**Kick-off memo: relay drone**

Regional rescue services lose radio contact in deep valleys. They want a heavy-lift quadcopter relay drone that lifts their mesh radio above the ridge line and lets them look at the site. We will build 60 a year.

What the crews need:

- **Lift:** 3.1 kg of payload under the belly. Take-off mass is 12 kg, payload included. Full thrust is 64 N at each corner.
- **Flight:** 0.33 h on a 21.6 V supply, at 1,600 W.
- **Safety:** if one motor stops, it still lands under control.
- **Space:** at most 1.6 m across the blade tips in flight. In the van it stands in a bay 650 mm wide, 500 mm long and 700 mm high. One person makes it ready by hand, with no loose parts.
- **Ground:** it stands on a 15° slope and takes a 3 g landing shared by both sides.
- **Batteries:** changed by hand, without tools.
- **Radio:** the crews already own it. It measures 92 x 92 x 42 mm, weighs 620 g, gives off up to 25 W and has four M3 threads on a 76 mm square. It sends on 2.4 GHz, and the command link must keep working beside it.
- **Camera:** it looks straight down, and 90° to either side of the nose.
- **Weather:** showers.

Parts and shop time should stay under €7,500, without radio and camera.

The maker is a small precision machine shop. It can't cut carbon fibre, and there is money for one small, simple mould.

The designer's answer:

## What the memo asks of each corner

- Hover takes 12 x 9.81 / 4 = 29.4 N a corner. Full thrust is 64 N, 2.2 times that.
- A 3 g landing puts 12 x 9.81 x 3 / 2 = 177 N on each side.
- The flight uses 1,600 x 0.33 = 528 Wh.

## Choices that the van and a dead motor settle

| Question | Chosen | Set aside, and why |
|---|---|---|
| Rotors | Two 508 mm rotors on one axis at each of four corners | One larger rotor a corner: a stopped motor leaves that corner without lift. Eight arms with 50 mm between tips: 508 mm rotors sit at 558 / (2 sin 22.5°) = 729 mm and span 1,966 mm; 400 mm ones span 1,576 mm, but double the hinges and latches |
| Stowing | Arms fold down | Fixed arms, blades folded: 636 + 58 = 694 mm long, in a 500 mm bay. Pull-off arms: 24 motor contacts opened in the field |
| Frame | Two 2 mm plates, 37 mm apart | One 2 mm plate: 18.8 N m on a 38 mm wide corner gives 740 MPa |
| Legs | Splayed 25° | Upright legs 95 mm from the centre tip at 14° |
| Energy | Two packs | One pack: a single fault ends the flight |

## Lift with a motor to spare

Each motor gives 0.55 N m continuously and 0.9 N m at its 30 A peak. Torque follows thrust, so hover needs 0.9 x 29.4 / 64 = 0.41 N m. The rotors of a pair turn opposite ways, so their torques cancel.

If one stops, its partner can give about 32 N. Opposite corners must lift alike, but not all four: the autopilot's usual mixing settles at 3/16 of the weight on the partner and on the opposite corner, and at 5/16 on each of the other two. The partner then gives 12 x 9.81 x 3 / 16 = 22 N. That takes 0.9 x 22 / 32 = 0.62 N m, which is beyond its continuous torque, so the pilot lands at once.

The blades fold on 6 mm pins, held at both ends by hub and cap.

## Thrust on a face, only weight on the latch

Thrust acts 294 mm from the fold pin: 64 x 0.294 = 18.8 N m. It presses the arm sleeve's shoulder against the hinge block. With contact only 15 mm above the pin, that force is 1.25 kN, and the 5 mm stainless pin sees 32 MPa in double shear and 625 N x 7.4 mm / 12.3 mm³ = 376 MPa in bending, against its bar's 800 MPa.

The latch carries only the arm's weight, three times over in a hard landing. It is a 4 mm bar of tempered stainless steel that two springs push into notches, one for each end of the fold. Polyurethane washers slow the arm.

The arm is a bought carbon tube, 25 x 22 mm. At the clamp's mouth it sees 64 x 232 / 614 = 24 MPa. It droops by 7°.

## Six motor wires through a fold

The speed controllers stay in the body. At 42 x 22 mm their diagonal is 47 mm, and the motor mount's bore is 46 mm.

So six motor wires and a lamp lead cross each hinge. They bend over a 12.5 mm roller on the pin, under a nylon roof that keeps them off the latch. A clamp holds them on the body side, so a fold can't pull the controllers' plugs. Waves in the tube give the slack. Both motors unplug inside the mount.

## Packs that find their own plug

Two packs of 21.6 V and 15 Ah hold 648 Wh. Hover draws 1,600 / 21.6 = 74 A, which one pack's 90 A plug can carry alone while the craft lands.

Each pack slides on a T-rail into a floating socket. The dock's walls take the push and pull, so the power board's solder joints don't. A sprung pin drops into the deck, and a knob lifts it.

## Radio, command link and compass kept apart

The radio hangs on the same kind of rail, plugs itself in and is held by one screw. Its fan moves 11 m³/h in free air, which warms by about 7 K at 25 W.

The command link works on 868 MHz, with band filters. The compass stands on a mast, 200 mm above the power board and about 160 mm from the packs' plugs. There a plug's two contacts, 11 mm apart at 37 A, leave 2 x 10⁻⁷ x 37 x 0.011 / 0.16² = 3 µT, against about 50 µT from the earth.

## A camera that ignores the rotors

Pan and tilt are direct drives rated at 0.02 and 0.008 N m. A 50 g head that is 5 mm out of balance needs 0.0025 N m. Four silicone balls of 0.5 N/mm carry about 0.14 kg, which gives 19 Hz. The rotors turn at about 65 Hz in hover.

## What each piece is made from

| Pieces | Material | Process and what it asks |
|---|---|---|
| Main plates | 7075 | Routed sheet: flat, with rounded inner corners |
| Deck, tray | Phenolic laminate | Routed sheet; insulates |
| Hinge blocks, sleeves, hubs, leg brackets | 7075 | Milled; few set-ups |
| Motor mounts, rails, camera shoe | 6061 | Milled |
| Posts, leg sockets, knobs, pins | Aluminium, stainless | Turned |
| Battery cases, docks, radio housing, lids, side and tail walls with their hoods | PA12 | Printed from powder; openings let the powder out |
| Arm, leg and skid tubes | Carbon | Bought cut to length, the arms' also drilled |
| Skid caps | EPDM | The one mould |

The cost aim decides the nylon. Eighteen shapes, at 60 to 240 pieces a year each, can't repay eighteen moulds. It also keeps the plates in-house. Aluminium makes the two about 180 g heavier than carbon would.

## Building and servicing it

1. Fit dampers, belly rail, camera shoe, leg brackets and posts to the bottom plate.
2. Build each arm complete with its hinge and motors, then screw it down.
3. Add controllers, power board, tray and avionics.
4. Close with walls, top plate and deck.
5. Fit legs, radio, camera, packs and propellers.

The deck lifts off for service. One cross screw frees a leg.

## Check against the memo

| Target | Verdict |
|---|---|
| 3.1 kg within 12 kg | Missed. By estimate it weighs 10.0 kg without payload, which leaves 2.0 kg. With 3.1 kg it takes off at 13.1 kg. So 1.1 kg must come out of the airframe: plates bought ready cut in carbon save 0.18 kg, if a test shows that the controllers stay cool enough on them, and where the rest lies has to be worked out |
| 64 N a corner | To be tested, for seconds: all corners at once take 8 x 30 = 240 A, the two packs' peak. At 120 A they give about 29.4 x (120 / 74)^(2/3) = 41 N each, so ask how long the crews need 64 N |
| 0.33 h at 1,600 W, 21.6 V | To be tested: 528 of 648 Wh at 12 kg. Ideal hover power is 905 W, so 57 % overall efficiency is needed. At 13.1 kg expect about 0.29 h |
| One motor stopped | To be tested: 32 N against 22 N. At 13.1 kg the partner must give 13.1 x 9.81 x 3 / 16 = 24 N. Even 22 N is beyond the continuous torque, and draws about 9.3 x 1.5^1.5 = 17 A from a 15 A outlet, so work out how long both last against the longest descent |
| 1.6 m in flight | Met: 1,414 mm |
| Van bay | Met: 549 x 442 x 594 mm folded, in 650 x 500 x 700 mm |
| Ready by hand, no loose parts | Met: blades and arms fold, and latches lift by finger, against 2 x 0.32 N/mm x 9 mm = 5.8 N |
| 15° slope | Met by calculation: 29° fore and aft, with the centre of gravity estimated 385 mm up |
| 3 g landing | To be tested. The skid tube is the most loaded tube: 88.5 N x 163 mm / 166 mm³ = 87 MPa |
| Batteries without tools | Met: the knob lifts a pin 2.7 mm deep by 4 mm, against about 6 N |
| Crews' radio | Size met: it screws to the housing's floor, in a room 97 mm wide and 48 mm high. Cooling isn't shown: fins and slots cut the fan's flow, so measure the radio's temperature at 25 W in the closed housing |
| Command link beside it | To be tested |
| Camera | Travel met: 155° each way and 90° down. The radio blocks the level view aft, and the lower rotors sweep through the upper half of a level view to the side. Whether that side view will do isn't settled: the crews must say if they can use it, or the camera must hang lower |
| Showers | To be tested. Radio, mast and nose drain. Bare vents would let rain in beside the controllers, so hoods that open downward cover them. Their mouths are as large as the vents, but the bend costs air, so the controllers' heat is tested with them on |
| €7,500 | Not costed. Printed nylon, routed sheet and bought tubes serve it, but parts and shop hours must be priced before release |
| Shop limits | Met: no carbon is cut, and there is one mould |

Two more weak spots remain. The controllers' outlets are rated for 15 A, against 9.3 A in hover, so hard climbs must be short. The autopilot ends them by holding the draw to 8 x 15 = 120 A at most; a test sets after how long, and how far below 120 A the limit must lie, since the outlets don't share it evenly. The controllers also have no fan, only heat spreaders and hooded vents in the walls, so their temperature needs a test.

The lighter airframe isn't in the model that follows. It must be in, and tested together with the hoods and the autopilot's limit on the draw, before we release the drone. Until it is lighter, test flights carry 2.0 kg at most.

design.py (build123d, millimetres) builds the pieces and their assembly, and ends with product, the parts list, where each made piece names the folder of its shop programs. Its other words: bodies: what moves as one, the first standing still; joins: how the copies of a body hold; joints: a tree, each at 0 in the pose drawn; stops: copies that meet at the end of a range; springs: their two ends; cables: drawn only; order: each copy with the way it comes from, and how far; show: about six seconds of the product at work; carries: the load of its use; yearly: how many are made in a year; spec: the ratings, loads, sizes and flows of such a product; drives: what moves each axis; tools: tool points with their payload; balances: it walks, flies, swims or balances. Part 1 of 5:

FILE: design.py
"""Coaxial eight-motor relay drone with folding arms. The nose points to -y."""

import math
from functools import cache
from math import acos, asin, atan2, cos, degrees, hypot, pi, radians, sin, sqrt, tan

from build123d import *


# Holes
M2_CLEAR, M3_CLEAR, M3_FREE, M4_CLEAR, M5_CLEAR = 2.3, 3.2, 3.4, 4.2, 5.3
M3_COARSE = 3.6  # ISO 273 coarse, for screws that stand far apart in sintered nylon
CORE = {2: 1.6, 3: 2.5, 4: 3.3, 5: 4.2}  # tap drills
RUN_OUT = 1.5  # drilled beyond a blind thread
PILOT_29, PILOT_22 = 2.3, 1.7  # for thread-forming screws 2.9 and 2.2
INSERT_D, INSERT_L = 4, 4
SUNK_D = 6.72  # head of a countersunk M3
LEAD_IN, BOND = 0.4, 0.3  # BOND: play in a glued seat

# Centre body
BELLY_Z, PLATE_T, BAY_H, DECK_T = 367, 2, 37, 3
BAY_Z = BELLY_Z + PLATE_T
ROOF_Z = BAY_Z + BAY_H
DECK_Z = ROOF_Z + PLATE_T
TOP_Z = DECK_Z + DECK_T
BODY_X, BODY_Y, EAR_HALF, PLATE_R = 103, 118, 19, 3
LOBE_X, LOBE_Y, LOBE_ROOT = 118, 23, 36
TAIL_Y, TAIL_X, TAIL_ROOT = 152, 30, 50
TONGUE_X, TONGUE_Y = 15.5, -139
HATCH_X, HATCH_Y, HATCH_TAIL_X, HATCH_TAIL_Y, HATCH_R = 66, 108, 18, 146, 5
HATCH_BAY_X, HATCH_BAY_YS = 82, (25, 68)  # over the speed controllers
DECK_X, DECK_REAR = 95, 122
WALL_X, WALL_L, TAB_Y, TAB_L, TAB_PLAY = 99, 142, 48, 16, 0.3
VENT_YS, VENT_W, VENT_H = (-60, -50, -40, -30, 30, 40, 50, 60), 4, 22
TAIL_VENT_XS = (54, 61)
VENT_HOOD, VENT_HOOD_T = (15.6, 3, 18, 10, -16), 1.6  # depth, start of the roof's fall, top, eaves and lower edge, with heights from the bay's middle
SPACER_D, SPACER_THREAD, SPACER_CHAMFER = 6, 8, 0.3
SPACERS = [(a * 112, b * 16) for a in (1, -1) for b in (1, -1)]
POST_D, POST_THREAD = 12, 11  # the posts lead a leg's moment into both plates
POSTS = [(a * 78, b * 14) for a in (1, -1) for b in (1, -1)]
BOSS_D, NOSE_BOSS_X, TAIL_T, TAIL_END = 9, 68, 2, 86
NOSE_BOSSES = [(a * NOSE_BOSS_X, BOSS_D / 2 - BODY_Y) for a in (1, -1)]
TAIL_BOSSES = [(a * x, y) for x, y in ((70, 112), (25, 145)) for a in (1, -1)]
NOSE_X, NOSE_T, NOSE_NOTCH, DRAIN_X, DRAIN_D = 87, 3, (25, 9.5), 75, 2.5
HOOD_Z, HOOD_WALL = 376.5, 2
HOOD = [(-121, 31.5, 411), (-133, 24.5, 406), (-158, 24.5, 379)]  # y, half width, top
BUTTON_X, BUTTON_Z, BUTTON_D, BUTTON_HEAD, BUTTON_L, BUTTON_STROKE = -51, 390, 16, 23, 22, 1.5

# Arm hinge: x runs outward from the pivot
ARM_ANGLES = (315, 45, 135, 225)
PIVOT_R, PIVOT_Z, PIVOT_D, FOLD = 156, 375, 5, 90
BLOCK_IN, BLOCK_OUT, BLOCK_HALF, CHEEK_T, BLOCK_ROOF = -36, 9, 18, 7, 6.5
BLOCK_LOW, BLOCK_TOP = BAY_Z - PIVOT_Z, ROOF_Z - PIVOT_Z
CROWN_X, CROWN_Z = -5.5, BLOCK_TOP + PLATE_T  # beyond the top plate's edge the block is flush with it
FORK_RAMP = (3.5, 1)  # length and depth of the cheeks' lead-in, which squeezes the friction washers as the fork goes on
CHEEK_Y = BLOCK_HALF - CHEEK_T / 2
BLOCK_UNDER = [(x, b * CHEEK_Y) for x in (-31, -13) for b in (1, -1)]
BLOCK_OVER = [(-31, CHEEK_Y), (-31, -CHEEK_Y), (-12, 0)]
BLOCK_THREAD = 7
RECESS_AT, RECESS_SIZE, RECESS_R, RECESS_DEPTH = (-17, 9), (18, 9), 3.5, 4
PANEL_AT, PANEL_SIZE, PANEL_R, PANEL_DEPTH = (-17, -0.5), (20, 6), 2, 0.8  # the shallow field under the recess
LATCH_Z = 17
LATCH_D, LATCH_SLOT, LATCH_STROKE, LATCH_HALF = 4, 4.1, 5, 18.3
LATCH_KNOB_D, LATCH_KNOB_L, LATCH_RELIEF = 10, 5, 1.5
SEAT_SCREW_L = 4
LATCH_SPRING = dict(wire=0.3, outer=3.1, coils=10, free=14, fitted=CROWN_Z - SEAT_SCREW_L - LATCH_Z - LATCH_D / 2)
PIN_PLAY, PIN_HEAD_D, PIN_HEAD_T, PIN_TIP, PIN_NOSE = 0.03, 8, 2, 2.5, (1.7, 0.7)  # the nose's cone draws the bores into line
CLIP_D, CLIP_T, CLIP_GAP = 4, 0.7, 0.2  # E-clip DIN 6799
BUSH_D, BUSH_PRESS, BUSH_BORE, BUSH_FLANGE_D, BUSH_FLANGE_T, BUSH_CHAMFER = 7, 0.04, 5.03, 8.2, 1.05, 0.3
HORN_R, HORN_IN, HORN_OUT, HORN_LAND, NOTCH_R = 7.5, 5.5, 10.6, 19.5, LATCH_Z - 0.3
HORN_TAIL = -5.7
BRAKE = (12, 8.4, 1.5)
BRAKE_SEAT = (13.2, 0.8)  # each is bonded in a recess of its horn, and wetted with alcohol while the fork goes on
BRAKE_Y = HORN_OUT - BRAKE_SEAT[1]
ROLLER, WIRE_D, WIRE_PITCH = (12.5, 5.3, 10), 2.5, 2.6  # the roller bends the wires at three times their diameter
WIRE_ZS = [(ROLLER[0] + WIRE_D) / 2 + k * WIRE_PITCH for k in (1, 0)]  # above the pivot: the upper motor's wires, the lower's
GUIDE_XS, GUIDE_ZS, GUIDE_HALF, GUIDE_WAY, GUIDE_GAP = (-30, -9), (5, BLOCK_TOP - BLOCK_ROOF - 0.2), BLOCK_HALF - CHEEK_T - 0.1, 8.8, 0.3
GUARD_Z, GUARD_END, GUARD_FLARE = 13.5, 4.5, 1.5  # the roof between wires and latch bar: 7.25 over the roller, for a sleeved bundle of 6.1 at most
GRIP_XS, GRIP_T, GRIP_GAP = (GUIDE_XS[0], -21), 3, 4.8  # the clamp squeezes the bundle, 5.1 bare and 5.9 in its sleeve, to this gap
GRIP_TOP = WIRE_ZS[0] + WIRE_D / 2
GRIP_SCREWS = [(sum(GRIP_XS) / 2, b * 7.7) for b in (1, -1)]
GUIDE_SCREWS = [(-13, 20.3), (-22, 20.3)]
EAR_R = PIVOT_R - HORN_R  # the plate's edge stops the folded arm

# Arm: x runs along the tube, from above the pivot
DROOP, TUBE_RISE, ARM_L = 7, 16, 296
TUBE_D, TUBE_BORE, TUBE_GAP, TUBE_HOLE_D = 25, 22, 0.5, 3.2
SLEEVE_D, SLEEVE_FLOOR, SLEEVE_END, SLEEVE_BORE, COLLAR_END, SLEEVE_TOP = 32, 16, 64, 25.1, 17, 15.5
TUBE_START = SLEEVE_FLOOR + TUBE_GAP
LUG_HALF, LUG_TOP, LUG_START, LUG_R, CLAMP_Z, CLAMP_XS, CLAMP_SEAT = 8, 20.5, 42, 4, 16.5, (48, 58), 4
SLIT_W, SLIT_SAW, SLIT_FLOOR, SLIT_END = 1.2, 50, 11, 40
WAY_END, WAY_TOP, LINER = 19.5, 7.5, (16, 5)  # the wires' way into the tube; bore and length of its liner
TUBE_PIN_X = 24
LAMP_X, LAMP_L, LAMP_W, LAMP_H = 193, 36, 10, 3
SLACK = [(46 + 25 * k, z) for k, z in enumerate((0, *(5.5, -5.5) * 3, 5.5, 0))]  # the wires wave in the tube, and pay out 16 mm as the arm folds

# Motor pod: about the middle of the motor pair
POD_D, RING_H, RING_BORE, MOTOR_GAP = 58, 14, 46.1, 1
SOCKET_END, SOCKET_FLOOR, SOCKET_NECK, SOCKET_W, SOCKET_R, BLEND_R = -67, -32, -26.2, 32, 11, 3.5
MOUNT_LUG_END, MOUNT_LUG_HALF, MOUNT_CLAMP_XS, MOUNT_SLIT_END = -45, 7, (-61, -51), -47
MOUNT_PIN_X = -44
POD_EAR_W, POD_EAR_H, POD_EAR_R, POD_EAR_ANGLES, RING_SCREW_ANGLES, RING_SCREW_SUNK = 10, 11, 33.3, (45, 315), (135, 225), 0.2
WINDOW_W, WIRE_HOLE, PLUG_PAD, POD_PLUG_Y = 16, 12.4, (17, 2), 5.75  # the MR30 plugs, 11 x 5, pass these on their leads, and lie on the pad
LEAD_W = 12  # the leads' way out of a motor's base
POD_LINER = (WIRE_HOLE - BOND / 2, WIRE_HOLE - BOND / 2 - 2, 6.5)  # slit, and laid round the wires when their plugs are through
TUBE_L = ARM_L + SOCKET_FLOOR - TUBE_GAP - TUBE_START
DISC_D, DISC_T, DISC_BORE, DISC_NOTCH, DISC_PLAY = 50, 2.5, 12, 16, 0.3
DISC_LUG_ANGLES, DISC_LUG_W, DISC_LUG_IN, DISC_LUG_OUT, DISC_LUG_H = POD_EAR_ANGLES + RING_SCREW_ANGLES, 8, 16.5, 23, 8
MOTOR_HOLES = [(12.5, 0), (0, 12.5), (-12.5, 0), (0, -12.5)]  # outrunner base, 4 x M3 on 25
BASE_H, CAN_Z, CAN_H, CAP_H, MOTOR_H = 6, 6.4, 12, 7, 28.5
STATOR_D, STATOR_Z, STATOR_H, STATOR_YOKE, TOWER_D, SLOTS, POLES = 52, 7.5, 10, 30, 17, 24, 28
SHAFT_D, PROP_PILOT, PROP_PITCH = 6, 4, 12  # propeller seat: pilot 4, 2 x M3 at 12
MOTOR_BEARING, MOTOR_BEARING_ZS = (6, 13, 5), (2.5, 15)
BASE_DRAIN_D, BASE_DRAIN_Z = 2, 3.5

# Propeller
PROP_D, BLADE_PIVOT, HUB_W, HUB_T, HUB_BLOCK, HUB_PIN_D, HUB_CAP_T, ROOT_T, NECK_L = 508, 19, 16, 2.5, 21, 6, 2.5, 5, 14
HUB_PLAY, HUB_SOCKET, HUB_FILLET = 0.05, 1, 0.38  # the pins are thinner than the blades' eyes, and reach so far into the cap
SLIP_WASHER, BOW_WASHER = (14, 6.4, 0.5), (12, 6.4, 0.4)  # outside, bore, thickness
BOW_FREE, BOW_FITTED = 0.9, 0.6  # 50 N brake a blade with 0.06 N m, a hundredth of what straightens it in hover
HUB_L, HUB_H = 2 * BLADE_PIVOT + HUB_W, HUB_T + ROOT_T + 2 * SLIP_WASHER[2] + BOW_FITTED
ROOT_Z = HUB_T + SLIP_WASHER[2]
HUB_SCREWS = [(a * PROP_PITCH / 2, 0) for a in (1, -1)]
HUB_PINS = [(a * BLADE_PIVOT, 0) for a in (1, -1)]
BLADE_L = PROP_D / 2 - BLADE_PIVOT
# x, trailing edge, leading edge, thickness, pitch angle, y at which the chord crosses the hub's plane
BLADE = [(10, -7, 7, 4, 0, 0), (22, -8, 13, 4, 9, 2), (46, -8, 40, 4, 16, 11), (110, -7, 30, 3, 11, 9), (180, -6, 19, 2.2, 8, 6), (228, -5, 12, 1.6, 6, 3), (BLADE_L, -1, 8, 1, 6, 3)]
BLADE_SWING = round(180 - degrees(atan2(HUB_W / 2, BLADE_PIVOT - HUB_BLOCK / 2) + asin(HUB_W / 2 / hypot(HUB_W / 2, BLADE_PIVOT - HUB_BLOCK / 2))), 1)

# Landing gear: lengths along the leg are measured from the bottom plate
LEG_X, SPLAY, CAP_D = 95, 25, 32
SKID_Z = CAP_D / 2
LEG_L = (BELLY_Z - SKID_Z) / cos(radians(SPLAY))
BRACKET_X, BRACKET_Y, BRACKET_T, BRACKET_R, BOSS_IN, BOSS_HALF = 23, 22, 5, 4, -8, 12.5
BRACKET_HOLES = {d: [(x - LEG_X, y) for x, y in points if x > 0] for d, points in ((M3_CLEAR, SPACERS), (M5_CLEAR, POSTS))}
BRACKET_FACE, SPIGOT_D, SPIGOT_L, SPIGOT_PLAY, CROSS_AT = 24, 17, 16, 0.04, 8
NECK_D, NECK_END, CUP_D, CUP_END, CUP_DEPTH = 20, 46, 29, 84, 33
NECK_BORE, NECK_FLOOR = 10, 30
LEG_D, LEG_BORE, SKID_D, SKID_BORE = 22, 20, 16, 14
TEE_L, TEE_AF, TEE_D, TEE_H, TEE_FLOOR = 80, 23, 30, 40, 11
LEG_TUBE_L = round(LEG_L - TEE_FLOOR - CUP_END + CUP_DEPTH, 1)
SKID_OVER, CAP_L, CAP_DEPTH, CAP_GRIP, CAP_BOSS = 442, 33, 26, 0.8, (22, 3)
CAP_GROOVES, CAP_GROOVE_R = (7, 13.5, 20), 1.5
SKID_L = SKID_OVER - 2 * (CAP_L - CAP_DEPTH)

# Module rail
RAIL_L, RAIL_NECK, RAIL_HEAD, RAIL_NECK_H, RAIL_H, BOX_PLAY, RADIO_PLAY = 150, 24, 32, 4.5, 7.5, 0.3, 0.15
RAIL_SCREWS, RAIL_WINDOWS, RAIL_WINDOW, RAIL_LOCK_Z, RAIL_LOCK_DEPTH = (14, 75, 136), (44.5, 105.5), (46, 16), 4.5, 7
MODULE_GAP, TOP_RAIL_Y, BELLY_RAIL_Y = 2, -114, -84
SLOT_LIP, SLOT_DEPTH = RAIL_NECK_H - MODULE_GAP, RAIL_H - MODULE_GAP
# half neck, half head, lip and depth of a groove: a battery stands on the rail's head, the radio hangs on its lips
BOX_SLOT = (RAIL_NECK / 2 + BOX_PLAY, RAIL_HEAD / 2 + BOX_PLAY, SLOT_LIP - BOX_PLAY, SLOT_DEPTH)
RADIO_SLOT = (RAIL_NECK / 2 + RADIO_PLAY, RAIL_HEAD / 2 + RADIO_PLAY, SLOT_LIP, SLOT_DEPTH + 2 * RADIO_PLAY)
FUNNEL_L, FUNNEL_FLARE, FUNNEL_LIP = 13, 2.5, 0.8  # a groove's mouth finds the rail

# Battery: y runs back from its front face, z up from its underside
BOX_X, BOX_FRONT, BOX_W, BOX_L, BOX_H, BOX_R = 46.5, -120, 65, 204, 85, 1
BOX_Z = TOP_Z + MODULE_GAP
BOX_WALL, BOX_FLOOR, BOX_STEP_Z, BOX_STEP, BOX_RIB_ZS, LID_T = 2.6, 2, 27, 0.8, (17, 38, 79), 3
CASE_L, HUMP_Z = BOX_L - LID_T, SLOT_DEPTH + BOX_FLOOR
BOX_RIM, BOX_PANEL = 3, 0.4  # the top is sunk inside a rim
BEAD_R, BEAD_H, BEAD_START = 3, 1.2, 24  # along the step of the outer side
LID_FOOT_X = 21
LID_LIP, LID_SCREW_Y, LID_SCREW_ZS = 12, 194, (46, 72)
CELL_D, CELL_L, CELL_ROWS, CELL_PITCH, PACK_Y, PACK_SIZE, BMS_T = 21, 70, 6, 21.4, 21.5, (59.2, 140, 74.4), 8  # 21700 cells
PACK_END = PACK_Y + PACK_SIZE[1] + BMS_T
PAD_Y, PAD_SIZE, POWDER_HOLE = 16, (56, 70, 8), 10
FUSE_SIZE, FUSE_TAB = (12, 41, 8), 2  # MIDI fuse
PLUG_Z, PLUG_NOSE, PLUG_BODY, PLUG_PITCH = 17, (21, 10, 9), (25, 14, 12), 11  # XT90 size
PLUG_SEAT = CASE_L + LID_T / 2
LOCK_X, LOCK_Y, LOCK_LUG_H, LOCK_TOWER_D, LOCK_TOWER_H, LOCK_STROKE = 43.5, 9, 6, 10.4, 17, 4
LOCK_TIP_D, LOCK_BODY_D, LOCK_STEM_D, LOCK_ZS = 4, 6, 3, (-4.7, -1.7, 3.5, 21.5)  # tip, shoulder, spring seat, end
LOCK_SPIGOT_D, LOCK_PLAY, LOCK_THREAD, LOCK_HOLE, LOCK_CHAMFER = 9, 0.1, 6, 4.8, 0.8
LOCK_SPRING = dict(wire=0.5, outer=5, coils=7, free=14.5, fitted=11.5)
LOCK_RAMP_ANGLE, LOCK_RAMP_H, LOCK_RAMP_XS = 30, 3.5, (86, 93)  # it lifts the pin on to the deck
KNOB_D, KNOB_HEAD_D, KNOB_HEAD_H, KNOB_Z, KNOB_H, KNOB_BORE, KNOB_THREAD = 15, 21, 6, 6.5, 19, 11, 5
DOCK_Y, DOCK_SIZE, DOCK_SOCKET_L, DOCK_FLOAT = 84.5, (38, 28, 28), 23, 0.5
DOCK_WALL, DOCK_END_PLAY, DOCK_CAP_T = 2, 0.2, 2.5  # the front wall holds the adapter against a pack's pull of 50 N
DOCK_SOCKET_Y, DOCK_SOCKET_Z = DOCK_Y + DOCK_WALL + DOCK_END_PLAY / 2, MODULE_GAP + PLUG_Z
INLET_Y, INLET, CONTACT_D = 102, (23, 12, 22), 4.5  # XT90 size; the deck plugs into the power board
SIGNAL_PINS, SIGNAL_PIN_D = [(-1.2, 3.6), (1.2, 3.6)], 0.7  # for the pack's thermistor
DOCK_SCREWS = [(a * 16, DOCK_Y + DOCK_SIZE[1] / 2) for a in (1, -1)]  # from below into the dock, and from above through its cap

# Mast
MAST_Y, MAST_D, MAST_BORE, MAST_TOP = 128, 25, 22, 577
FOOT_D, FOOT_T, FOOT_BOSS_D, FOOT_H, FOOT_FLOOR, FOOT_BORE = 44, 5, 30, 24, 3, 12
GROMMET, GROMMET_ROOM, FOOT_DRAIN_Z = (FOOT_BORE, 3, 16, 2), 17, 6.5  # hole, bore, flange, its thickness
FOOT_SCREWS = [(18.6 * cos(radians(a)), 18.6 * sin(radians(a))) for a in (45, 135, 235, 305)]  # uneven, so that the foot fits one way only
MAST_Z = TOP_Z + FOOT_FLOOR
MAST_HOLE_Z, MAST_PITCH, MAST_HOLES, MAST_BIG, MAST_SMALL, MAST_LAST = 549, 21, 5, 9, 4, 7
MAST_PIN, MAST_PIN_HOLE, FOOT_PIN_Z, PUCK_PIN_Z = (3, 6), 3.1, 16, 5.7  # a pin of non-magnetic A1 stainless at each end of the mast keys the compass to the nose
PUCK_Z, PUCK_D, PUCK_H, PUCK_R, PUCK_WALL, PUCK_FLOOR, GNSS_Z, GNSS_D, GNSS_H = 568, 80, 26, 4, 2, 3, 11, 56, 12
GNSS_FLAT, NEST_RS, NEST_H, NEST_ANGLE = 25.5, (24, 30), 3, 90  # the receiver's flat looks to the nose, and keys it between three jaws
PUCK_BOSS_D, PUCK_SCREW_R, PUCK_ANGLES = MAST_D + 6, 33, (90, 210, 330)
PUCK_SCREWS = [(PUCK_SCREW_R * cos(radians(a)), PUCK_SCREW_R * sin(radians(a))) for a in PUCK_ANGLES]
PUCK_SEAT, PUCK_PAD_D, PUCK_PAD_H = (6.2, 2), 10, 4  # the screws' heads lie in notches
PUCK_DISH, PUCK_NOTCH = (48, 0.6), (9, 1.5)

# Relay radio module: z up from its underside
RADIO_Z, RADIO_X, RADIO_Y, RADIO_R, RADIO_FLOOR = 303, 58, 70, 5, 4
RADIO_WALL, RADIO_FRONT_WALL, RADIO_LID_T = 3, 4, 10
RADIO_H = BELLY_Z - MODULE_GAP - RADIO_LID_T - RADIO_Z
RAIL_STOP, RAIL_STOP_TOP, LID_POCKET, LID_POCKET_X, LID_ROOF, LID_SEAT = 12, 1.4, (26, 126, 7), 34, 2.5, (6.5, 4)
FLUTE_YS, FLUTE_R, FLUTE_DEPTH = (-48, 0, 48), 10, 5
GROOVE_X, GROOVE_W, GROOVE_DEPTH = 37, 4, 1.5
FAN_Z, FAN_OPENING = 29, 38
GRILLE_HUB, GRILLE_RING, GRILLE_BAR, GRILLE_T = 14, 29, 1.6, 2  # a finger guard inside the intake
RADIO_DRAINS = [(a * 26, b * 56) for a in (1, -1) for b in (1, -1)]  # for rain that the fan draws in
RADIO_LID_SCREWS = [(a * 53, b * 24) for a in (1, -1) for b in (1, -1)]
MESH_SIZE, MESH_FINS = (92, 92, 26), 16
MESH_SCREWS = [(a * 38, b * 38) for a in (1, -1) for b in (1, -1)]
AERIAL_X, AERIAL_Z, AERIAL = 47, 5, (10, 1.5, 44)  # upright dipoles in opposite corners of the nylon housing
BAY_PLUG_X, BAY_PLUG, BAY_NOSE, BAY_FUNNEL = 35, (18, 9, 6), (14, 6, 3), 1.5  # the module plugs itself in at the end of its rail
BAY_SOCKET, BAY_SOCKET_Y, BAY_COLLAR_D, BAY_SCREW_X = (20, 13, 11), -80, 6, 6.5
OUTLET_ZS, OUTLET = (34, 41, 48), (64, 4)

# Aerials of the command link, which hang under the tail; it works on 868 MHz, clear of the relay's 2.4 GHz
SMA_D, SMA_L, SMA_HOLE, SMA_BODY = 6.35, 12, 6.5, 8  # SMA bulkhead socket
STUB_D, STUB_L, STUB_THREAD = 10, 45, 5
STUBS = [(a * 66, 100) for a in (1, -1)]

# Axial fan 40 x 40 x 10
FAN_S = 40  # side of the square frame
FAN_T = 10  # depth of the frame
FAN_P = 32  # pitch of the four screw holes
FAN_HOLE = 3.5  # screw hole
FAN_FL = 5  # thickness of each of the two flanges
FAN_BORE = 37.4  # air duct's inner diameter
FAN_HUB = 21  # rotor hub's diameter
FAN_BLADES = 7  # blades
FAN_ARMS = 3  # struts that hold the motor
FAN_ARM = 2  # depth of the struts
FAN_WIRE = 1.2  # lead's outer diameter
FAN_HOLES = [(a * FAN_P / 2, b * FAN_P / 2) for a in (1, -1) for b in (1, -1)]

# Camera
PAN_Y, PAN, TILT_Z = -122, -20, 308
CAM_X, CAM_FRONT, CAM_REAR, CAM_Z, CAM_TOP, CAM_WALL = 23, -152, -98, 342, 374.5, 2.5
SHOE_Z, SHOE_HEAD_T, SHOE_T, SHOE_HEAD, SHOE_NECK, SHOE_NOSE, CAM_LOCK_Z = 361, 2, 4, 20, 17.5, (12, 7.5, 13), 370
SHOE_TAPER, POD_LEAD_IN, CAM_SWAY = (2.5, 7), (1.5, 5), 2  # across and along; the room in which the pod floats
DAMPERS = [(a * x, y) for x, y in ((10, -132), (13.5, -106)) for a in (1, -1)]
DAMPER_HOLE, DAMPER_D, DAMPER_H, DAMPER_WALL, DAMPER_FLANGE = 8, 12, 9, 0.7, (11, 0.8)  # four hollow balls tune the camera to 19 Hz
EYELET_D, EYELET_FLANGE, EYELET_T = 4, 8, 1  # the screw is tightened on it, and leaves the damper soft
EYELET_L = BAY_Z + DAMPER_H - SHOE_Z - SHOE_T
CAM_LEAD_Y, CAM_LEAD_HOLE, CAM_LEAD_ROOM, LEAD_BUSH_L = -104, 7, 11, 9
SHOE_SOCKET, CAM_PLUG, CAM_FUNNEL, CAM_PLUG_TIP = (13.4, 9, 4.4), (9, 4, 2), 0.8, 0.5  # they mate as the pod slides home
SOCKET_PEGS, SOCKET_PEG_D, SOCKET_PEG_HOLE = [(a * 5.2, -3) for a in (1, -1)], 2, 2.1  # from the socket's back
CONTROLLER_YS, CONTROLLER_T, CONTROLLER_SCREWS = (-10, 14.8), 1.2, [(15.2, 12), (-15.2, 12)]  # about the pan axis
PAN_SWING, PAN_LUG_RS, PAN_LUG_H, PAN_LUG_ANGLE = 155, (13.2, 16.5), 1.6, 16
HEAD_SENSOR = (10, 2, 10)
FPV_X, FPV_Z, FPV_D, FPV_L, STATUS_X, BAR_Y, BAR_Z, BAR_SIZE = 5, 353.5, 13, 15, -13, -138, 356, (22, 2.5, 1.5)
PAN_MOTOR, TILT_MOTOR = (24, 11), (18, 7)  # diameter, height
GIMBAL_HOLES, GIMBAL_BORE = [(0, 5.5), (0, -5.5)], 4.5
YOKE_TOP, YOKE_X, YOKE_T, YOKE_W, YOKE_R, DUCT = 340, 25.5, 6, 20, 10, 2.4
HEAD_X, HEAD_SIZE, HEAD_R, HEAD_WALL, HEAD_COVER_T = 18.5, (38, 44), 12, 2, 3.5
HEAD_SCREWS, COVER_HOLE, COVER_SEAT, COVER_BOSS, COVER_R = [(14.5, 11), (14.5, -11)], 2.4, (4.6, 2), (11, 1.5), 1.5
OPTICS = {"day": (0, 8, 14, 24), "thermal": (-7, -11, 13, 14), "range": (8, -12, 11, 14)}  # x, z, diameter, length
LENS_Y = -22
OPTIC_PLAY, OPTIC_WALL, OPTIC_SHOULDER, OPTIC_KEY = 0.05, 1.3, 2, (3, 2.5)  # each barrel is seated over its whole length; length and depth of the flat at its back
TILT_ACCESS = 5  # the driver's way to the tilt motor's screws
IDLER, IDLER_SEAT, IDLER_PIN_L = (3, 7, 3), 7.03, 10  # bearing 683

# Knurled thumb screw M3 x 10, low
THUMB_SCREW_D = 3  # thread diameter, major
THUMB_SCREW_PITCH = 0.5  # thread pitch, coarse
THUMB_SCREW_L = 10  # length under the head or collar
THUMB_SCREW_HEAD = 12  # head diameter
THUMB_SCREW_K = 2.5  # height of the knurled disc
THUMB_SCREW_H = 2.5  # height over the seat, with the collar
THUMB_SCREW_COLLAR = 6  # collar diameter; hidden in the disc in the low form
THUMB_SCREW_N = 34  # grooves of the knurl

# Electrics inside the body
ESC_XS, ESC_Y, ESC_SIZE, ESC_SCREW, SPREADER_T, MR30 = (58, 83), 42, (22, 42, 9), 14, 1.52, (11, 9, 5)
ESC_Z = BAY_Z + SPREADER_T
ESC_SCREWS = [(x, b * ESC_Y + d) for x in ESC_XS for b in (1, -1) for d in (ESC_SCREW, -ESC_SCREW)]
SPREADER_X, SPREADER_Y, SPREADER_R = (46, 96), 64, 4
HEXAGON_STANDOFF_M, HEXAGON_STANDOFF_L, HEXAGON_STANDOFF_AF, HEXAGON_STANDOFF_DEPTH = 3, 12, 5.5, 6.0
BOARD_LIFT, BOARD_T, TRAY_LIFT = 5, 2, HEXAGON_STANDOFF_L
BOARD_Z = BAY_Z + BOARD_LIFT
BOARD_TOP = BOARD_Z + BOARD_T
TRAY_Z = BOARD_TOP + TRAY_LIFT
TRAY_TOP = TRAY_Z + PLATE_T
BOARD_FRONT, BOARD_STEPS = -66, [(43, 72), (52, 90), (58, 110)]  # half width, and how far back it holds
TRAY_HOLES = [(a * 25, y) for y in (-58, 62) for a in (1, -1)]
INLET_PROPS = [(a * 29, 103) for a in (1, -1)]
BOARD_HOLES = TRAY_HOLES + INLET_PROPS
OUTLET_X, OUTLET_YS, XT30, XT30_PITCH = 37, (28, 46), (5.2, 10.2, 7), 5
PORTS = {"autopilot 1": (37, 0), "autopilot 2": (-37, 0), "computer": (-37, -59), "hub": (-37, -16), "camera": (14, -61), "button 1": (-4, -61), "button 2": (-13, -61),
         "radio": (37, 58), "link": (-37, 58), "packs": (14, 103)}
TRAY_X, TRAY_YS = 30, (-100, 82)
PILOT_SIZE, PILOT_PAD_T = (44, 70, 13), 2
COMPUTER_Y, COMPUTER_SIZE, SWITCH_Y, SWITCH_SIZE, LINK_Y, LINK_SIZE, UNIT_SCREW_X = -72, (40, 52, 15), 62, (36, 36, 7), 142, (36, 10, 30), 12

ON = (Align.CENTER, Align.CENTER, Align.MIN)
UNDER = (Align.CENTER, Align.CENTER, Align.MAX)
X, Y, Z = Vector(1, 0, 0), Vector(0, 1, 0), Vector(0, 0, 1)
HERE, FLIP = Location(), Rot(180, 0, 0)


# ---------------------------------------------------------------- features


def facing(point, way=Z):
    """A place at point whose z axis looks along way."""
    return Plane(tuple(point), z_dir=way).location


def level(points, z, way=Z):
    return [facing((x, y, z), way) for x, y in points]


def holes(places, d, depth):
    """Holes that go in against each place's z axis."""
    with Locations(*places):
        Cylinder(d / 2, depth, align=UNDER, mode=Mode.SUBTRACT)


def tapped(places, d, depth):
    """Blind threads, with the tap drill's run-out under them."""
    holes(places, d, depth)
    holes(places, CORE[d], depth + RUN_OUT)


def countersunk(places, depth, head=SUNK_D):
    with Locations(*places):
        CounterSinkHole(M3_CLEAR / 2, head / 2, depth, 90)


def lead_ins(places, d, size=LEAD_IN):
    """Chamfers the mouths of holes."""
    with Locations(*places):
        Cone(d / 2 - size, d / 2 + size, 2 * size, align=UNDER, mode=Mode.SUBTRACT)


def studs(places, d, height):
    with Locations(*places):
        Cylinder(d / 2, height, align=ON)


def slab(xs, ys, zs, mode=Mode.ADD):
    with Locations((sum(xs) / 2, sum(ys) / 2, sum(zs) / 2)):
        Box(*(abs(b - a) for a, b in (xs, ys, zs)), mode=mode)


def both(half):
    return -half, half


def outline(points, radius=0):
    """A polygon with rounded corners."""
    turning = sum(a[0] * b[1] - b[0] * a[1] for a, b in zip(points, [*points[1:], points[0]]))
    with BuildSketch() as sketch:
        Polygon(*(points if turning > 0 else points[::-1]), align=None)
        if radius:
            fillet(sketch.vertices(), radius)
    return sketch.sketch


def mirrored(half):
    """The whole of an outline that is symmetric about the y axis."""
    return [*half, *((-x, y) for x, y in reversed(half))]


def turned(profile):
    """Revolves a profile of (radius, z) about the z axis."""
    revolve(Plane.XZ * outline(profile), Axis.Z)


def across(sketch, y0, y1, mode=Mode.ADD):
    """Extrudes a side view (x, z) from y0 to y1."""
    extrude(Plane.XZ.offset(-y0) * sketch, y1 - y0, dir=Y, mode=mode)


def along(sketch, x0, x1, mode=Mode.ADD):
    """Extrudes an end view (y, z) from x0 to x1."""
    extrude(Plane.YZ.offset(x0) * sketch, x1 - x0, dir=X, mode=mode)


def upward(sketch, z0, z1, mode=Mode.ADD):
    extrude(Plane.XY.offset(z0) * sketch, z1 - z0, dir=Z, mode=mode)


def window(x0, x1, y0, y1):
    return outline([(x0, y0), (x1, y0), (x1, y1), (x0, y1)])


def rounded(w, h, r, at=(0, 0)):
    with BuildSketch() as sketch:
        with Locations(at):
            RectangleRounded(w, h, r)
    return sketch.sketch


def slots(points, length, width, angle=0):
    with BuildSketch() as sketch:
        with Locations(*points):
            SlotOverall(length, width, rotation=angle)
    return sketch.sketch


def hexagon(af, angle=0):
    with BuildSketch() as sketch:
        RegularPolygon(af / 2, 6, major_radius=False, rotation=angle)
    return sketch.sketch


def flared(narrow, y0, wide, y1):
    """Cuts a funnel between two side views (x, z)."""
    loft([Plane.XZ.offset(-y0) * narrow, Plane.XZ.offset(-y1) * wide], ruled=True, mode=Mode.SUBTRACT)


def sector(radii, zs, middle, angle):
    with BuildPart() as part:
        revolve(Rot(0, 0, middle - angle / 2) * Plane.XZ.location * window(*radii, *zs), Axis.Z, angle)
    return part.part


def at_hinges(points):
    """Where points of the four hinge blocks lie on the plates."""
    return [((PIVOT_R + x) * cos(a) - y * sin(a), (PIVOT_R + x) * sin(a) + y * cos(a)) for a in map(radians, ARM_ANGLES) for x, y in points]


# ---------------------------------------------------------------- centre body

BLOCK_SCREWS_UNDER = at_hinges(BLOCK_UNDER)
BLOCK_SCREWS_OPEN = [p for p in at_hinges(BLOCK_OVER) if abs(p[0]) > DECK_X]
BLOCK_SCREWS_DECK = [p for p in at_hinges(BLOCK_OVER) if abs(p[0]) < DECK_X]
BELLY_RAIL_SCREWS = [(0, BELLY_RAIL_Y + y) for y in RAIL_SCREWS]
TOP_RAIL_SCREWS = [(a * BOX_X, TOP_RAIL_Y + y) for a in (1, -1) for y in RAIL_SCREWS]
DECK_DOCK_SCREWS = [(a * BOX_X + x, y) for a in (1, -1) for x, y in DOCK_SCREWS]
DECK_MAST_SCREWS = [(x, MAST_Y + y) for x, y in FOOT_SCREWS]
DECK_LOCKS = [(a * (BOX_X + LOCK_X), BOX_FRONT + LOCK_Y) for a in (1, -1)]
ALL_ESC_SCREWS = ESC_SCREWS + [(-x, -y) for x, y in ESC_SCREWS]
LINK_SCREWS = [(a * UNIT_SCREW_X, LINK_Y) for a in (1, -1)]
TRAY_UNIT_SCREWS = [(a * UNIT_SCREW_X, y) for y in (COMPUTER_Y, SWITCH_Y) for a in (1, -1)]
WALL_BOSSES = NOSE_BOSSES + TAIL_BOSSES
BAY_SCREWS = [(BAY_PLUG_X + x, BAY_SOCKET_Y) for x in both(BAY_SCREW_X)]
BOTTOM_HOLES = {M3_CLEAR: SPACERS + BLOCK_SCREWS_UNDER + BELLY_RAIL_SCREWS + BAY_SCREWS, M3_FREE: WALL_BOSSES + BOARD_HOLES + ALL_ESC_SCREWS + LINK_SCREWS, M5_CLEAR: POSTS,
                SMA_HOLE: [*STUBS, (BAY_PLUG_X, BAY_SOCKET_Y)]}
TOP_HOLES = {M3_CLEAR: POSTS + SPACERS + BLOCK_SCREWS_OPEN + BLOCK_SCREWS_DECK, M3_FREE: WALL_BOSSES}
DECK_HOLES = {M3_CLEAR: POSTS + BLOCK_SCREWS_DECK + TOP_RAIL_SCREWS + DECK_MAST_SCREWS + NOSE_BOSSES, M3_FREE: TAIL_BOSSES + DECK_DOCK_SCREWS, LOCK_HOLE: DECK_LOCKS}


def plate_outline(tongue=False):
    diagonal, ear = EAR_R * sqrt(2), EAR_HALF * sqrt(2)
    side = [(LOBE_X, LOBE_Y), (BODY_X, LOBE_ROOT), (BODY_X, BODY_X - ear), ((diagonal + ear) / 2, (diagonal - ear) / 2), (diagonal - BODY_Y, BODY_Y)]
    front = [(TONGUE_X, TONGUE_Y), (TONGUE_X, -BODY_Y)] if tongue else []
    return outline(mirrored([*front, *((x, -y) for x, y in reversed(side)), *side, (TAIL_ROOT, BODY_Y), (TAIL_X, TAIL_Y)]), PLATE_R)


def tab_slots():
    width = PLATE_T + TAB_PLAY
    return slots([(a * WALL_X, b * TAB_Y) for a in (1, -1) for b in (1, -1)], TAB_L + TAB_PLAY + width, width, 90)


def hatch_outline():
    near, far = HATCH_BAY_YS
    side = [(HATCH_X, near), (HATCH_BAY_X, near), (HATCH_BAY_X, far), (HATCH_X, far), (HATCH_X, HATCH_Y)]
    return outline(mirrored([*((x, -y) for x, y in reversed(side)), *side, (HATCH_TAIL_X, HATCH_Y), (HATCH_TAIL_X, HATCH_TAIL_Y)]), HATCH_R)


def make_bottom_plate():
    with BuildPart() as plate:
        upward(plate_outline(tongue=True), 0, PLATE_T)
        upward(tab_slots(), 0, PLATE_T, Mode.SUBTRACT)
        for d, points in BOTTOM_HOLES.items():
            holes(level(points, PLATE_T), d, PLATE_T)
        holes(level(DAMPERS, PLATE_T), DAMPER_HOLE, PLATE_T)
        holes(level([(0, CAM_LEAD_Y)], PLATE_T), CAM_LEAD_ROOM, PLATE_T)
    return plate.part


def make_top_plate():
    with BuildPart() as plate:
        upward(plate_outline(), 0, PLATE_T)
        upward(hatch_outline(), 0, PLATE_T, Mode.SUBTRACT)
        upward(tab_slots(), 0, PLATE_T, Mode.SUBTRACT)
        for d, points in TOP_HOLES.items():
            holes(level(points, PLATE_T), d, PLATE_T)
    return plate.part


def deck_outline():
    return outline(mirrored([(DECK_X, -BODY_Y), (DECK_X, DECK_REAR), (TAIL_ROOT - PLATE_T, DECK_REAR), (TAIL_X, TAIL_Y)]), PLATE_R)


def deck_slots():
    right, left = (rounded(PLUG_NOSE[0] + 1, PLUG_NOSE[1] + 1, 2, (a * BOX_X, INLET_Y)) for a in (1, -1))
    return right + left


def inner_lock():
    """A pack in the other bay has its pin on the inner side, rides up the hood, and locks here."""
    return slots([(0, BOX_FRONT + LOCK_Y)], 2 * (BOX_X - LOCK_X) + LOCK_HOLE, LOCK_HOLE)


def make_deck():
    with BuildPart() as deck:
        upward(deck_outline(), 0, DECK_T)
        upward(deck_slots() + inner_lock(), 0, DECK_T, Mode.SUBTRACT)
        for d, points in DECK_HOLES.items():
            holes(level(points, DECK_T), d, DECK_T)
        holes(level([(0, MAST_Y)], DECK_T), GROMMET_ROOM, DECK_T)
        countersunk(level(NOSE_BOSSES, DECK_T), DECK_T)  # the packs slide over these
    return deck.part


def wall_outline():
    """Four tabs, each with a relief at both sides of its root."""
    with BuildSketch() as sketch:
        Rectangle(WALL_L, BAY_H)
        with Locations((TAB_Y, 0), (-TAB_Y, 0)):
            Rectangle(TAB_L, BAY_H + 2 * PLATE_T)
        with Locations(*((a * TAB_Y + c * (TAB_L / 2 + 1.25), b * (BAY_H / 2 + 0.5)) for a in (1, -1) for b in (1, -1) for c in (1, -1))):
            SlotOverall(4.5, 2.5, rotation=90, mode=Mode.SUBTRACT)
    return sketch.sketch


def wall_vents():
    return slots([(y, 0) for y in VENT_YS], VENT_H, VENT_W, 90)


def hood_side(inset=0):
    """Seen along the wall, whose face lies on y = 0; the back sinks into the wall, and the bottom is open."""
    depth, fall, top, eaves, low = VENT_HOOD
    back, foot = -PLATE_T / 2 - inset, low - inset
    return outline([(back, foot), (back, top - inset), (fall - 0.3 * inset, top - inset), (depth - inset, eaves - 0.55 * inset), (depth - inset, foot)])


def vent_hood(vents):
    """It keeps rain out of a row of vents along x; its mouth is as large as they are."""
    x0, x1 = min(vents) - VENT_W / 2 - 1, max(vents) + VENT_W / 2 + 1
    with BuildPart() as hood:
        along(hood_side(), x0 - VENT_HOOD_T, x1 + VENT_HOOD_T)
        along(hood_side(VENT_HOOD_T), x0, x1, Mode.SUBTRACT)
    return hood.part


@cache
def make_side_wall():
    """Its outer face looks up z, and y is up on the drone."""
    outside = Plane((0, 0, PLATE_T), x_dir=-X, z_dir=Y).location
    with BuildPart() as wall:
        upward(wall_outline(), 0, PLATE_T)
        upward(wall_vents(), 0, PLATE_T, Mode.SUBTRACT)
        for a in (1, -1):
            add(outside * vent_hood([y for y in VENT_YS if a * y > 0]))
    return wall.part


@cache
def make_spacer():
    with BuildPart() as spacer:
        Cylinder(SPACER_D / 2, BAY_H, align=ON)
        chamfer(spacer.edges().filter_by(GeomType.CIRCLE), SPACER_CHAMFER)
        tapped([facing((0, 0, BAY_H)), facing((0, 0, 0), -Z)], 3, SPACER_THREAD)
    return spacer.part


@cache
def make_leg_post():
    with BuildPart() as post:
        Cylinder(POST_D / 2, BAY_H, align=ON)
        chamfer(post.edges().filter_by(GeomType.CIRCLE), SPACER_CHAMFER)
        tapped([facing((0, 0, BAY_H))], 3, SPACER_THREAD)
        tapped([facing((0, 0, 0), -Z)], 5, POST_THREAD)
    return post.part


def make_nose_panel():
    """The front wall with the camera's hood; it stands at the height at which it is fitted."""
    front = -BODY_Y - NOSE_T
    toe, low = -BODY_Y - LOCK_RAMP_H / tan(radians(LOCK_RAMP_ANGLE)), ROOF_Z + 0.5
    ramp = outline([(-BODY_Y, low), (-BODY_Y, TOP_Z), (toe, TOP_Z - LOCK_RAMP_H), (toe, low)])

    def sections(wall):
        return [Plane.XZ.offset(-y) * outline(mirrored([(half - wall, HOOD_Z - wall), (half - wall, top - 1.4 * wall)])) for y, half, top in HOOD]

    with BuildPart() as hollow:
        loft(sections(HOOD_WALL), ruled=True)
        slab(both(NOSE_X), (HOOD[-1][0], HOOD[-1][0] + HOOD_WALL), (BELLY_Z, TOP_Z), Mode.SUBTRACT)
    with BuildPart() as panel:
        slab(both(NOSE_X), (front, -BODY_Y), (BELLY_Z, TOP_Z))
        chamfer(panel.faces().sort_by(Axis.Y)[0].edges().filter_by(Axis.Z), 0.8)
        loft(sections(0), ruled=True)
        add(hollow.part, mode=Mode.SUBTRACT)
        along(ramp, *LOCK_RAMP_XS)
        along(ramp, *(-x for x in reversed(LOCK_RAMP_XS)))
        slab(both(NOSE_NOTCH[0]), (front, -BODY_Y), (BELLY_Z, BELLY_Z + NOSE_NOTCH[1]), Mode.SUBTRACT)
        holes([facing((BUTTON_X, front, BUTTON_Z), -Y)], BUTTON_D + 0.3, NOSE_T)
        holes([facing((x, front, BAY_Z + DRAIN_D / 2), -Y) for x in both(DRAIN_X)], DRAIN_D, NOSE_T)
        upward(slots([(x, -BODY_Y) for x, _ in NOSE_BOSSES], 2 * BOSS_D, BOSS_D, 90) & window(*both(NOSE_X), -BODY_Y, 0), BAY_Z, ROOF_Z)
        holes(level(NOSE_BOSSES, ROOF_Z) + level(NOSE_BOSSES, BAY_Z, -Z), INSERT_D, INSERT_L + 2)
    return panel.part


TAIL_LINE = [(TAIL_END, BODY_Y), (TAIL_ROOT - 1, BODY_Y), (TAIL_X - 1, TAIL_Y - 1)]
TAIL_SLANT = (Vector(TAIL_LINE[2]) - Vector(TAIL_LINE[1])).normalized()


def make_tail_wall():
    mitre = TAIL_T * (1 + TAIL_SLANT.X) / TAIL_SLANT.Y
    inner = [(x - inset, y - TAIL_T) for (x, y), inset in zip(TAIL_LINE, (0, mitre, mitre))]
    with BuildPart() as wall:
        upward(outline(mirrored(TAIL_LINE) + mirrored(inner)[::-1]), 0, BAY_H)
        studs(level(TAIL_BOSSES, 0), BOSS_D, BAY_H)
        holes(level(TAIL_BOSSES, BAY_H) + level(TAIL_BOSSES, 0, -Z), INSERT_D, INSERT_L + 2)
        across(slots([(a * x, BAY_H / 2) for a in (1, -1) for x in TAIL_VENT_XS], VENT_H, VENT_W, 90), BODY_Y - TAIL_T, BODY_Y, Mode.SUBTRACT)
        for a in (1, -1):
            add(Pos(0, BODY_Y, BAY_H / 2) * vent_hood([a * x for x in TAIL_VENT_XS]))
    return wall.part


def rail_head():
    return rounded(RAIL_HEAD, RAIL_L, 4, (0, RAIL_L / 2))


def rail_windows():
    return slots([(0, y) for y in RAIL_WINDOWS], *RAIL_WINDOW, 90)


@cache
def make_rail():
    """A T section along y that stands on its neck."""
    with BuildPart() as rail:
        slab(both(RAIL_NECK / 2), (0, RAIL_L), (0, RAIL_NECK_H))
        upward(rail_head(), RAIL_NECK_H, RAIL_H)
        upward(rail_windows(), 0, RAIL_H, Mode.SUBTRACT)
        holes(level([(0, y) for y in RAIL_SCREWS], RAIL_H), 3, RAIL_H)
        tapped([facing((0, RAIL_L, RAIL_LOCK_Z), Y)], 3, RAIL_LOCK_DEPTH)
    return rail.part


def rail_groove(neck, head, lip, depth):
    """The groove of a module, seen along y, with z from the face that looks at the airframe."""
    return outline(mirrored([(neck, -MODULE_GAP), (neck, lip), (head, lip), (head, depth)]))


def rail_mouth(neck, head, lip, depth):
    return rail_groove(neck + FUNNEL_FLARE, head + FUNNEL_FLARE, FUNNEL_LIP, depth + FUNNEL_FLARE)


# ---------------------------------------------------------------- arm hinge

TUBE_ON_HINGE = Pos(0, 0, TUBE_RISE) * Rot(0, DROOP, 0)
HINGE_IN_VIEW = Rot(0, 0, DROOP) * Pos(0, -TUBE_RISE)  # a side view about the pivot, as the sleeve sees it
SLEEVE_PIVOT = (HINGE_IN_VIEW.position.X, HINGE_IN_VIEW.position.Y)


def block_side():
    """The corner is round about the pivot, so that the sleeve's shoulder swings past it."""
    with BuildSketch() as sketch:
        with BuildLine():
            corner = (sqrt(BLOCK_OUT**2 - BLOCK_LOW**2), BLOCK_LOW)
            Polyline((BLOCK_OUT, 0), (BLOCK_OUT, CROWN_Z), (BLOCK_IN, CROWN_Z), (BLOCK_IN, BLOCK_LOW), corner)
            RadiusArc(corner, (BLOCK_OUT, 0), -BLOCK_OUT)
        make_face()
    return sketch.sketch


def latch_slot():
    return slots([(0, LATCH_Z + LATCH_STROKE / 2)], LATCH_STROKE + LATCH_SLOT, LATCH_SLOT, 90)


def block_recess():
    return rounded(*RECESS_SIZE, RECESS_R, RECESS_AT)


def block_panel():
    return rounded(*PANEL_SIZE, PANEL_R, PANEL_AT)

def block_channel(past=0):
    """Seen from below; it opens toward the arm."""
    half, (run, depth) = BLOCK_HALF - CHEEK_T, FORK_RAMP
    side = [(BLOCK_IN - past, half), (BLOCK_OUT - run, half), (BLOCK_OUT + past, half + depth * (run + past) / run)]
    return outline([*side, *((x, -y) for x, y in reversed(side))])


@cache
def make_hinge_block():
    seats = level([(0, CHEEK_Y), (0, -CHEEK_Y)], CROWN_Z)
    eyes = [facing((0, b * BLOCK_HALF, 0), b * Y) for b in (1, -1)]
    with BuildPart() as block:
        across(block_side(), -BLOCK_HALF, BLOCK_HALF)
        slab((BLOCK_IN, CROWN_X), both(BLOCK_HALF), (BLOCK_TOP, CROWN_Z), Mode.SUBTRACT)
        upward(block_channel(), BLOCK_LOW, BLOCK_TOP - BLOCK_ROOF, Mode.SUBTRACT)
        across(latch_slot(), -BLOCK_HALF, BLOCK_HALF, Mode.SUBTRACT)
        for field, depth in ((block_recess(), RECESS_DEPTH), (block_panel(), PANEL_DEPTH)):
            across(field, BLOCK_HALF - depth, BLOCK_HALF, Mode.SUBTRACT)
            across(field, -BLOCK_HALF, depth - BLOCK_HALF, Mode.SUBTRACT)
        holes(eyes, PIVOT_D, CHEEK_T)
        lead_ins(eyes, PIVOT_D)
        tapped(level(BLOCK_UNDER, BLOCK_LOW, -Z) + level(BLOCK_OVER, BLOCK_TOP), 3, BLOCK_THREAD)
        holes(seats, CORE[4], CROWN_Z - LATCH_Z)
        holes(seats, 4, SEAT_SCREW_L + 1)
        holes([facing((x, BLOCK_HALF, z), Y) for x, z in GUIDE_SCREWS], M3_CLEAR, 2 * BLOCK_HALF)
    return block.part


@cache
def make_wire_guide():
    """The wires are laid into it from below. Its tongue roofs them between the horns, and the latch bar drops into a trough on top."""
    (start, end), (low, top), grip_end = GUIDE_XS, GUIDE_ZS, GRIP_XS[1]
    tongue = outline([(grip_end, GUARD_Z), (GUARD_END - GUARD_FLARE, GUARD_Z), (GUARD_END, GUARD_Z + GUARD_FLARE), (GUARD_END, top), (grip_end, top)])
    passage = outline([(start, low), (end, low), (end, GUARD_Z), (grip_end + 4, GUARD_Z), (grip_end, GRIP_TOP), (start + GUARD_FLARE, GRIP_TOP), (start, GRIP_TOP + GUARD_FLARE)])
    with BuildPart() as guide:
        slab(GUIDE_XS, both(GUIDE_HALF), GUIDE_ZS)
        chamfer(guide.faces().sort_by(Axis.X)[-1].edges().filter_by(Axis.Z), LEAD_IN)
        holes([facing((0, GUIDE_HALF, 0), Y)], 2 * (HORN_LAND + GUIDE_GAP), 2 * GUIDE_HALF)
        across(tongue, *both(HORN_IN - GUIDE_GAP))
        across(passage, *both(GUIDE_WAY / 2), Mode.SUBTRACT)
        across(slots([(0, top)], 2 * (top - LATCH_Z + GUIDE_GAP) + LATCH_D, LATCH_D + 2 * GUIDE_GAP, 90), *both(HORN_IN), Mode.SUBTRACT)
        holes([facing((x, GUIDE_HALF, z), Y) for x, z in GUIDE_SCREWS], PILOT_29, 2 * GUIDE_HALF)
        holes(level(GRIP_SCREWS, low, -Z), PILOT_29, 8)
    return guide.part


@cache
def make_wire_clamp():
    """Two screws draw it home on the guide. Its rib then grips the wires, so that the pull of a fold ends here and not at the plugs."""
    seat = GUIDE_ZS[0]
    with BuildPart() as bar:
        slab(GRIP_XS, both(GUIDE_HALF - GUIDE_GAP), (seat - GRIP_T, seat))
        slab(GRIP_XS, both((GUIDE_WAY - GUIDE_GAP) / 2), (seat, GRIP_TOP - GRIP_GAP))
        fillet(bar.faces().sort_by(Axis.Z)[-1].edges().filter_by(Axis.Y), 1.4)
        holes(level(GRIP_SCREWS, seat), M3_CLEAR, GRIP_T)
    return bar.part


def clamp_section(width, corner, lug_half):
    """Round or rounded below, with flanks that run up to the clamp's lug."""
    c = width / 2 - corner
    touch = atan2(LUG_TOP - c, lug_half - c) - acos(corner / hypot(lug_half - c, LUG_TOP - c))
    y, z = c + corner * cos(touch), c + corner * sin(touch)
    with BuildSketch() as sketch:
        if c:
            RectangleRounded(width, width, corner)
        else:
            Circle(corner)
        add(outline(mirrored([(y, z), (lug_half, LUG_TOP)])))
    return sketch.sketch


def clamp_side(start, end, lug):
    """A clamp's side view, from the points of its inner end to its mouth; the lug begins at x = lug."""
    with BuildSketch() as sketch:
        add(outline([start(-SLEEVE_D / 2), (end, -SLEEVE_D / 2), (end, LUG_TOP), (lug, LUG_TOP), (lug, SLEEVE_TOP), start(SLEEVE_TOP)]))
        fillet(sketch.vertices().sort_by_distance((lug, SLEEVE_TOP, 0))[0], LUG_R)
    return sketch.sketch


def clamp(xs, slit_end, way):
    """The slit, which is sawn from the mouth that looks along way, and the two screws across it."""
    across(slots([(slit_end + way * SLIT_SAW / 2, SLIT_FLOOR + SLIT_SAW / 2)], 2 * SLIT_SAW, SLIT_SAW), -SLIT_W / 2, SLIT_W / 2, Mode.SUBTRACT)
    screws = [facing((x, SLEEVE_D / 2, CLAMP_Z), Y) for x in xs]
    holes(screws, 6, SLEEVE_D / 2 - CLAMP_SEAT)
    holes(screws, M3_FREE, SLEEVE_D / 2)
    holes(screws, 3, SLEEVE_D)


def sleeve_section():
    return clamp_section(SLEEVE_D, SLEEVE_D / 2, LUG_HALF)


def sleeve_side():
    """The body's side view, from the shoulder that meets the block."""
    def shoulder(z):
        return BLOCK_OUT / cos(radians(DROOP)) - z * tan(radians(DROOP)), z

    return clamp_side(shoulder, SLEEVE_END, LUG_START)


def horn_side(notched=True):
    """Pivot eye, stop flat, and a land that is round about the pivot, with a notch for the open arm and one for the folded."""
    heel = (TUBE_ON_HINGE * Pos(COLLAR_END - 1, 0, -SLEEVE_D / 2)).position
    with BuildSketch() as sketch:
        Circle(HORN_LAND)
        add(window(-HORN_LAND, 0, HORN_TAIL, HORN_LAND), mode=Mode.INTERSECT)
        Circle(HORN_R)
        add(outline([(0, -HORN_R), (BLOCK_OUT, -HORN_R), (heel.X, heel.Z), (heel.X, HORN_LAND), (0, HORN_LAND)]))
        if notched:
            with PolarLocations(NOTCH_R + HORN_LAND / 2, 2, 90, 2 * FOLD):
                SlotCenterToCenter(HORN_LAND, LATCH_SLOT, mode=Mode.SUBTRACT)
    return HINGE_IN_VIEW * sketch.sketch


def wire_way():
    return slots([(WAY_END - 25, 0)], 50, 2 * HORN_IN)


@cache
def make_arm_sleeve():
    half = SLEEVE_D / 2
    with BuildPart() as horns:
        across(horn_side(), -HORN_OUT, HORN_OUT)
    with BuildPart() as sleeve:
        along(sleeve_section(), COLLAR_END, SLEEVE_END)
        slab((0, COLLAR_END), both(half), (-half, LUG_TOP))
        across(sleeve_side(), -half, half, Mode.INTERSECT)
        add(horns.part)
        holes([facing((SLEEVE_END, 0, 0), X)], SLEEVE_BORE, SLEEVE_END - SLEEVE_FLOOR)
        chamfer(sleeve.faces().sort_by(Axis.X)[-1].inner_wires()[0].edges(), LEAD_IN)
        upward(wire_way(), -SLEEVE_D, WAY_TOP, Mode.SUBTRACT)
        holes([facing((SLEEVE_PIVOT[0], half, SLEEVE_PIVOT[1]), Y)], BUSH_D, SLEEVE_D)
        holes([facing((SLEEVE_PIVOT[0], b * HORN_OUT, SLEEVE_PIVOT[1]), b * Y) for b in (1, -1)], *BRAKE_SEAT)
        clamp(CLAMP_XS, SLIT_END, 1)
        holes([facing((TUBE_PIN_X, half, 0), Y)], 3, SLEEVE_D)
    return sleeve.part
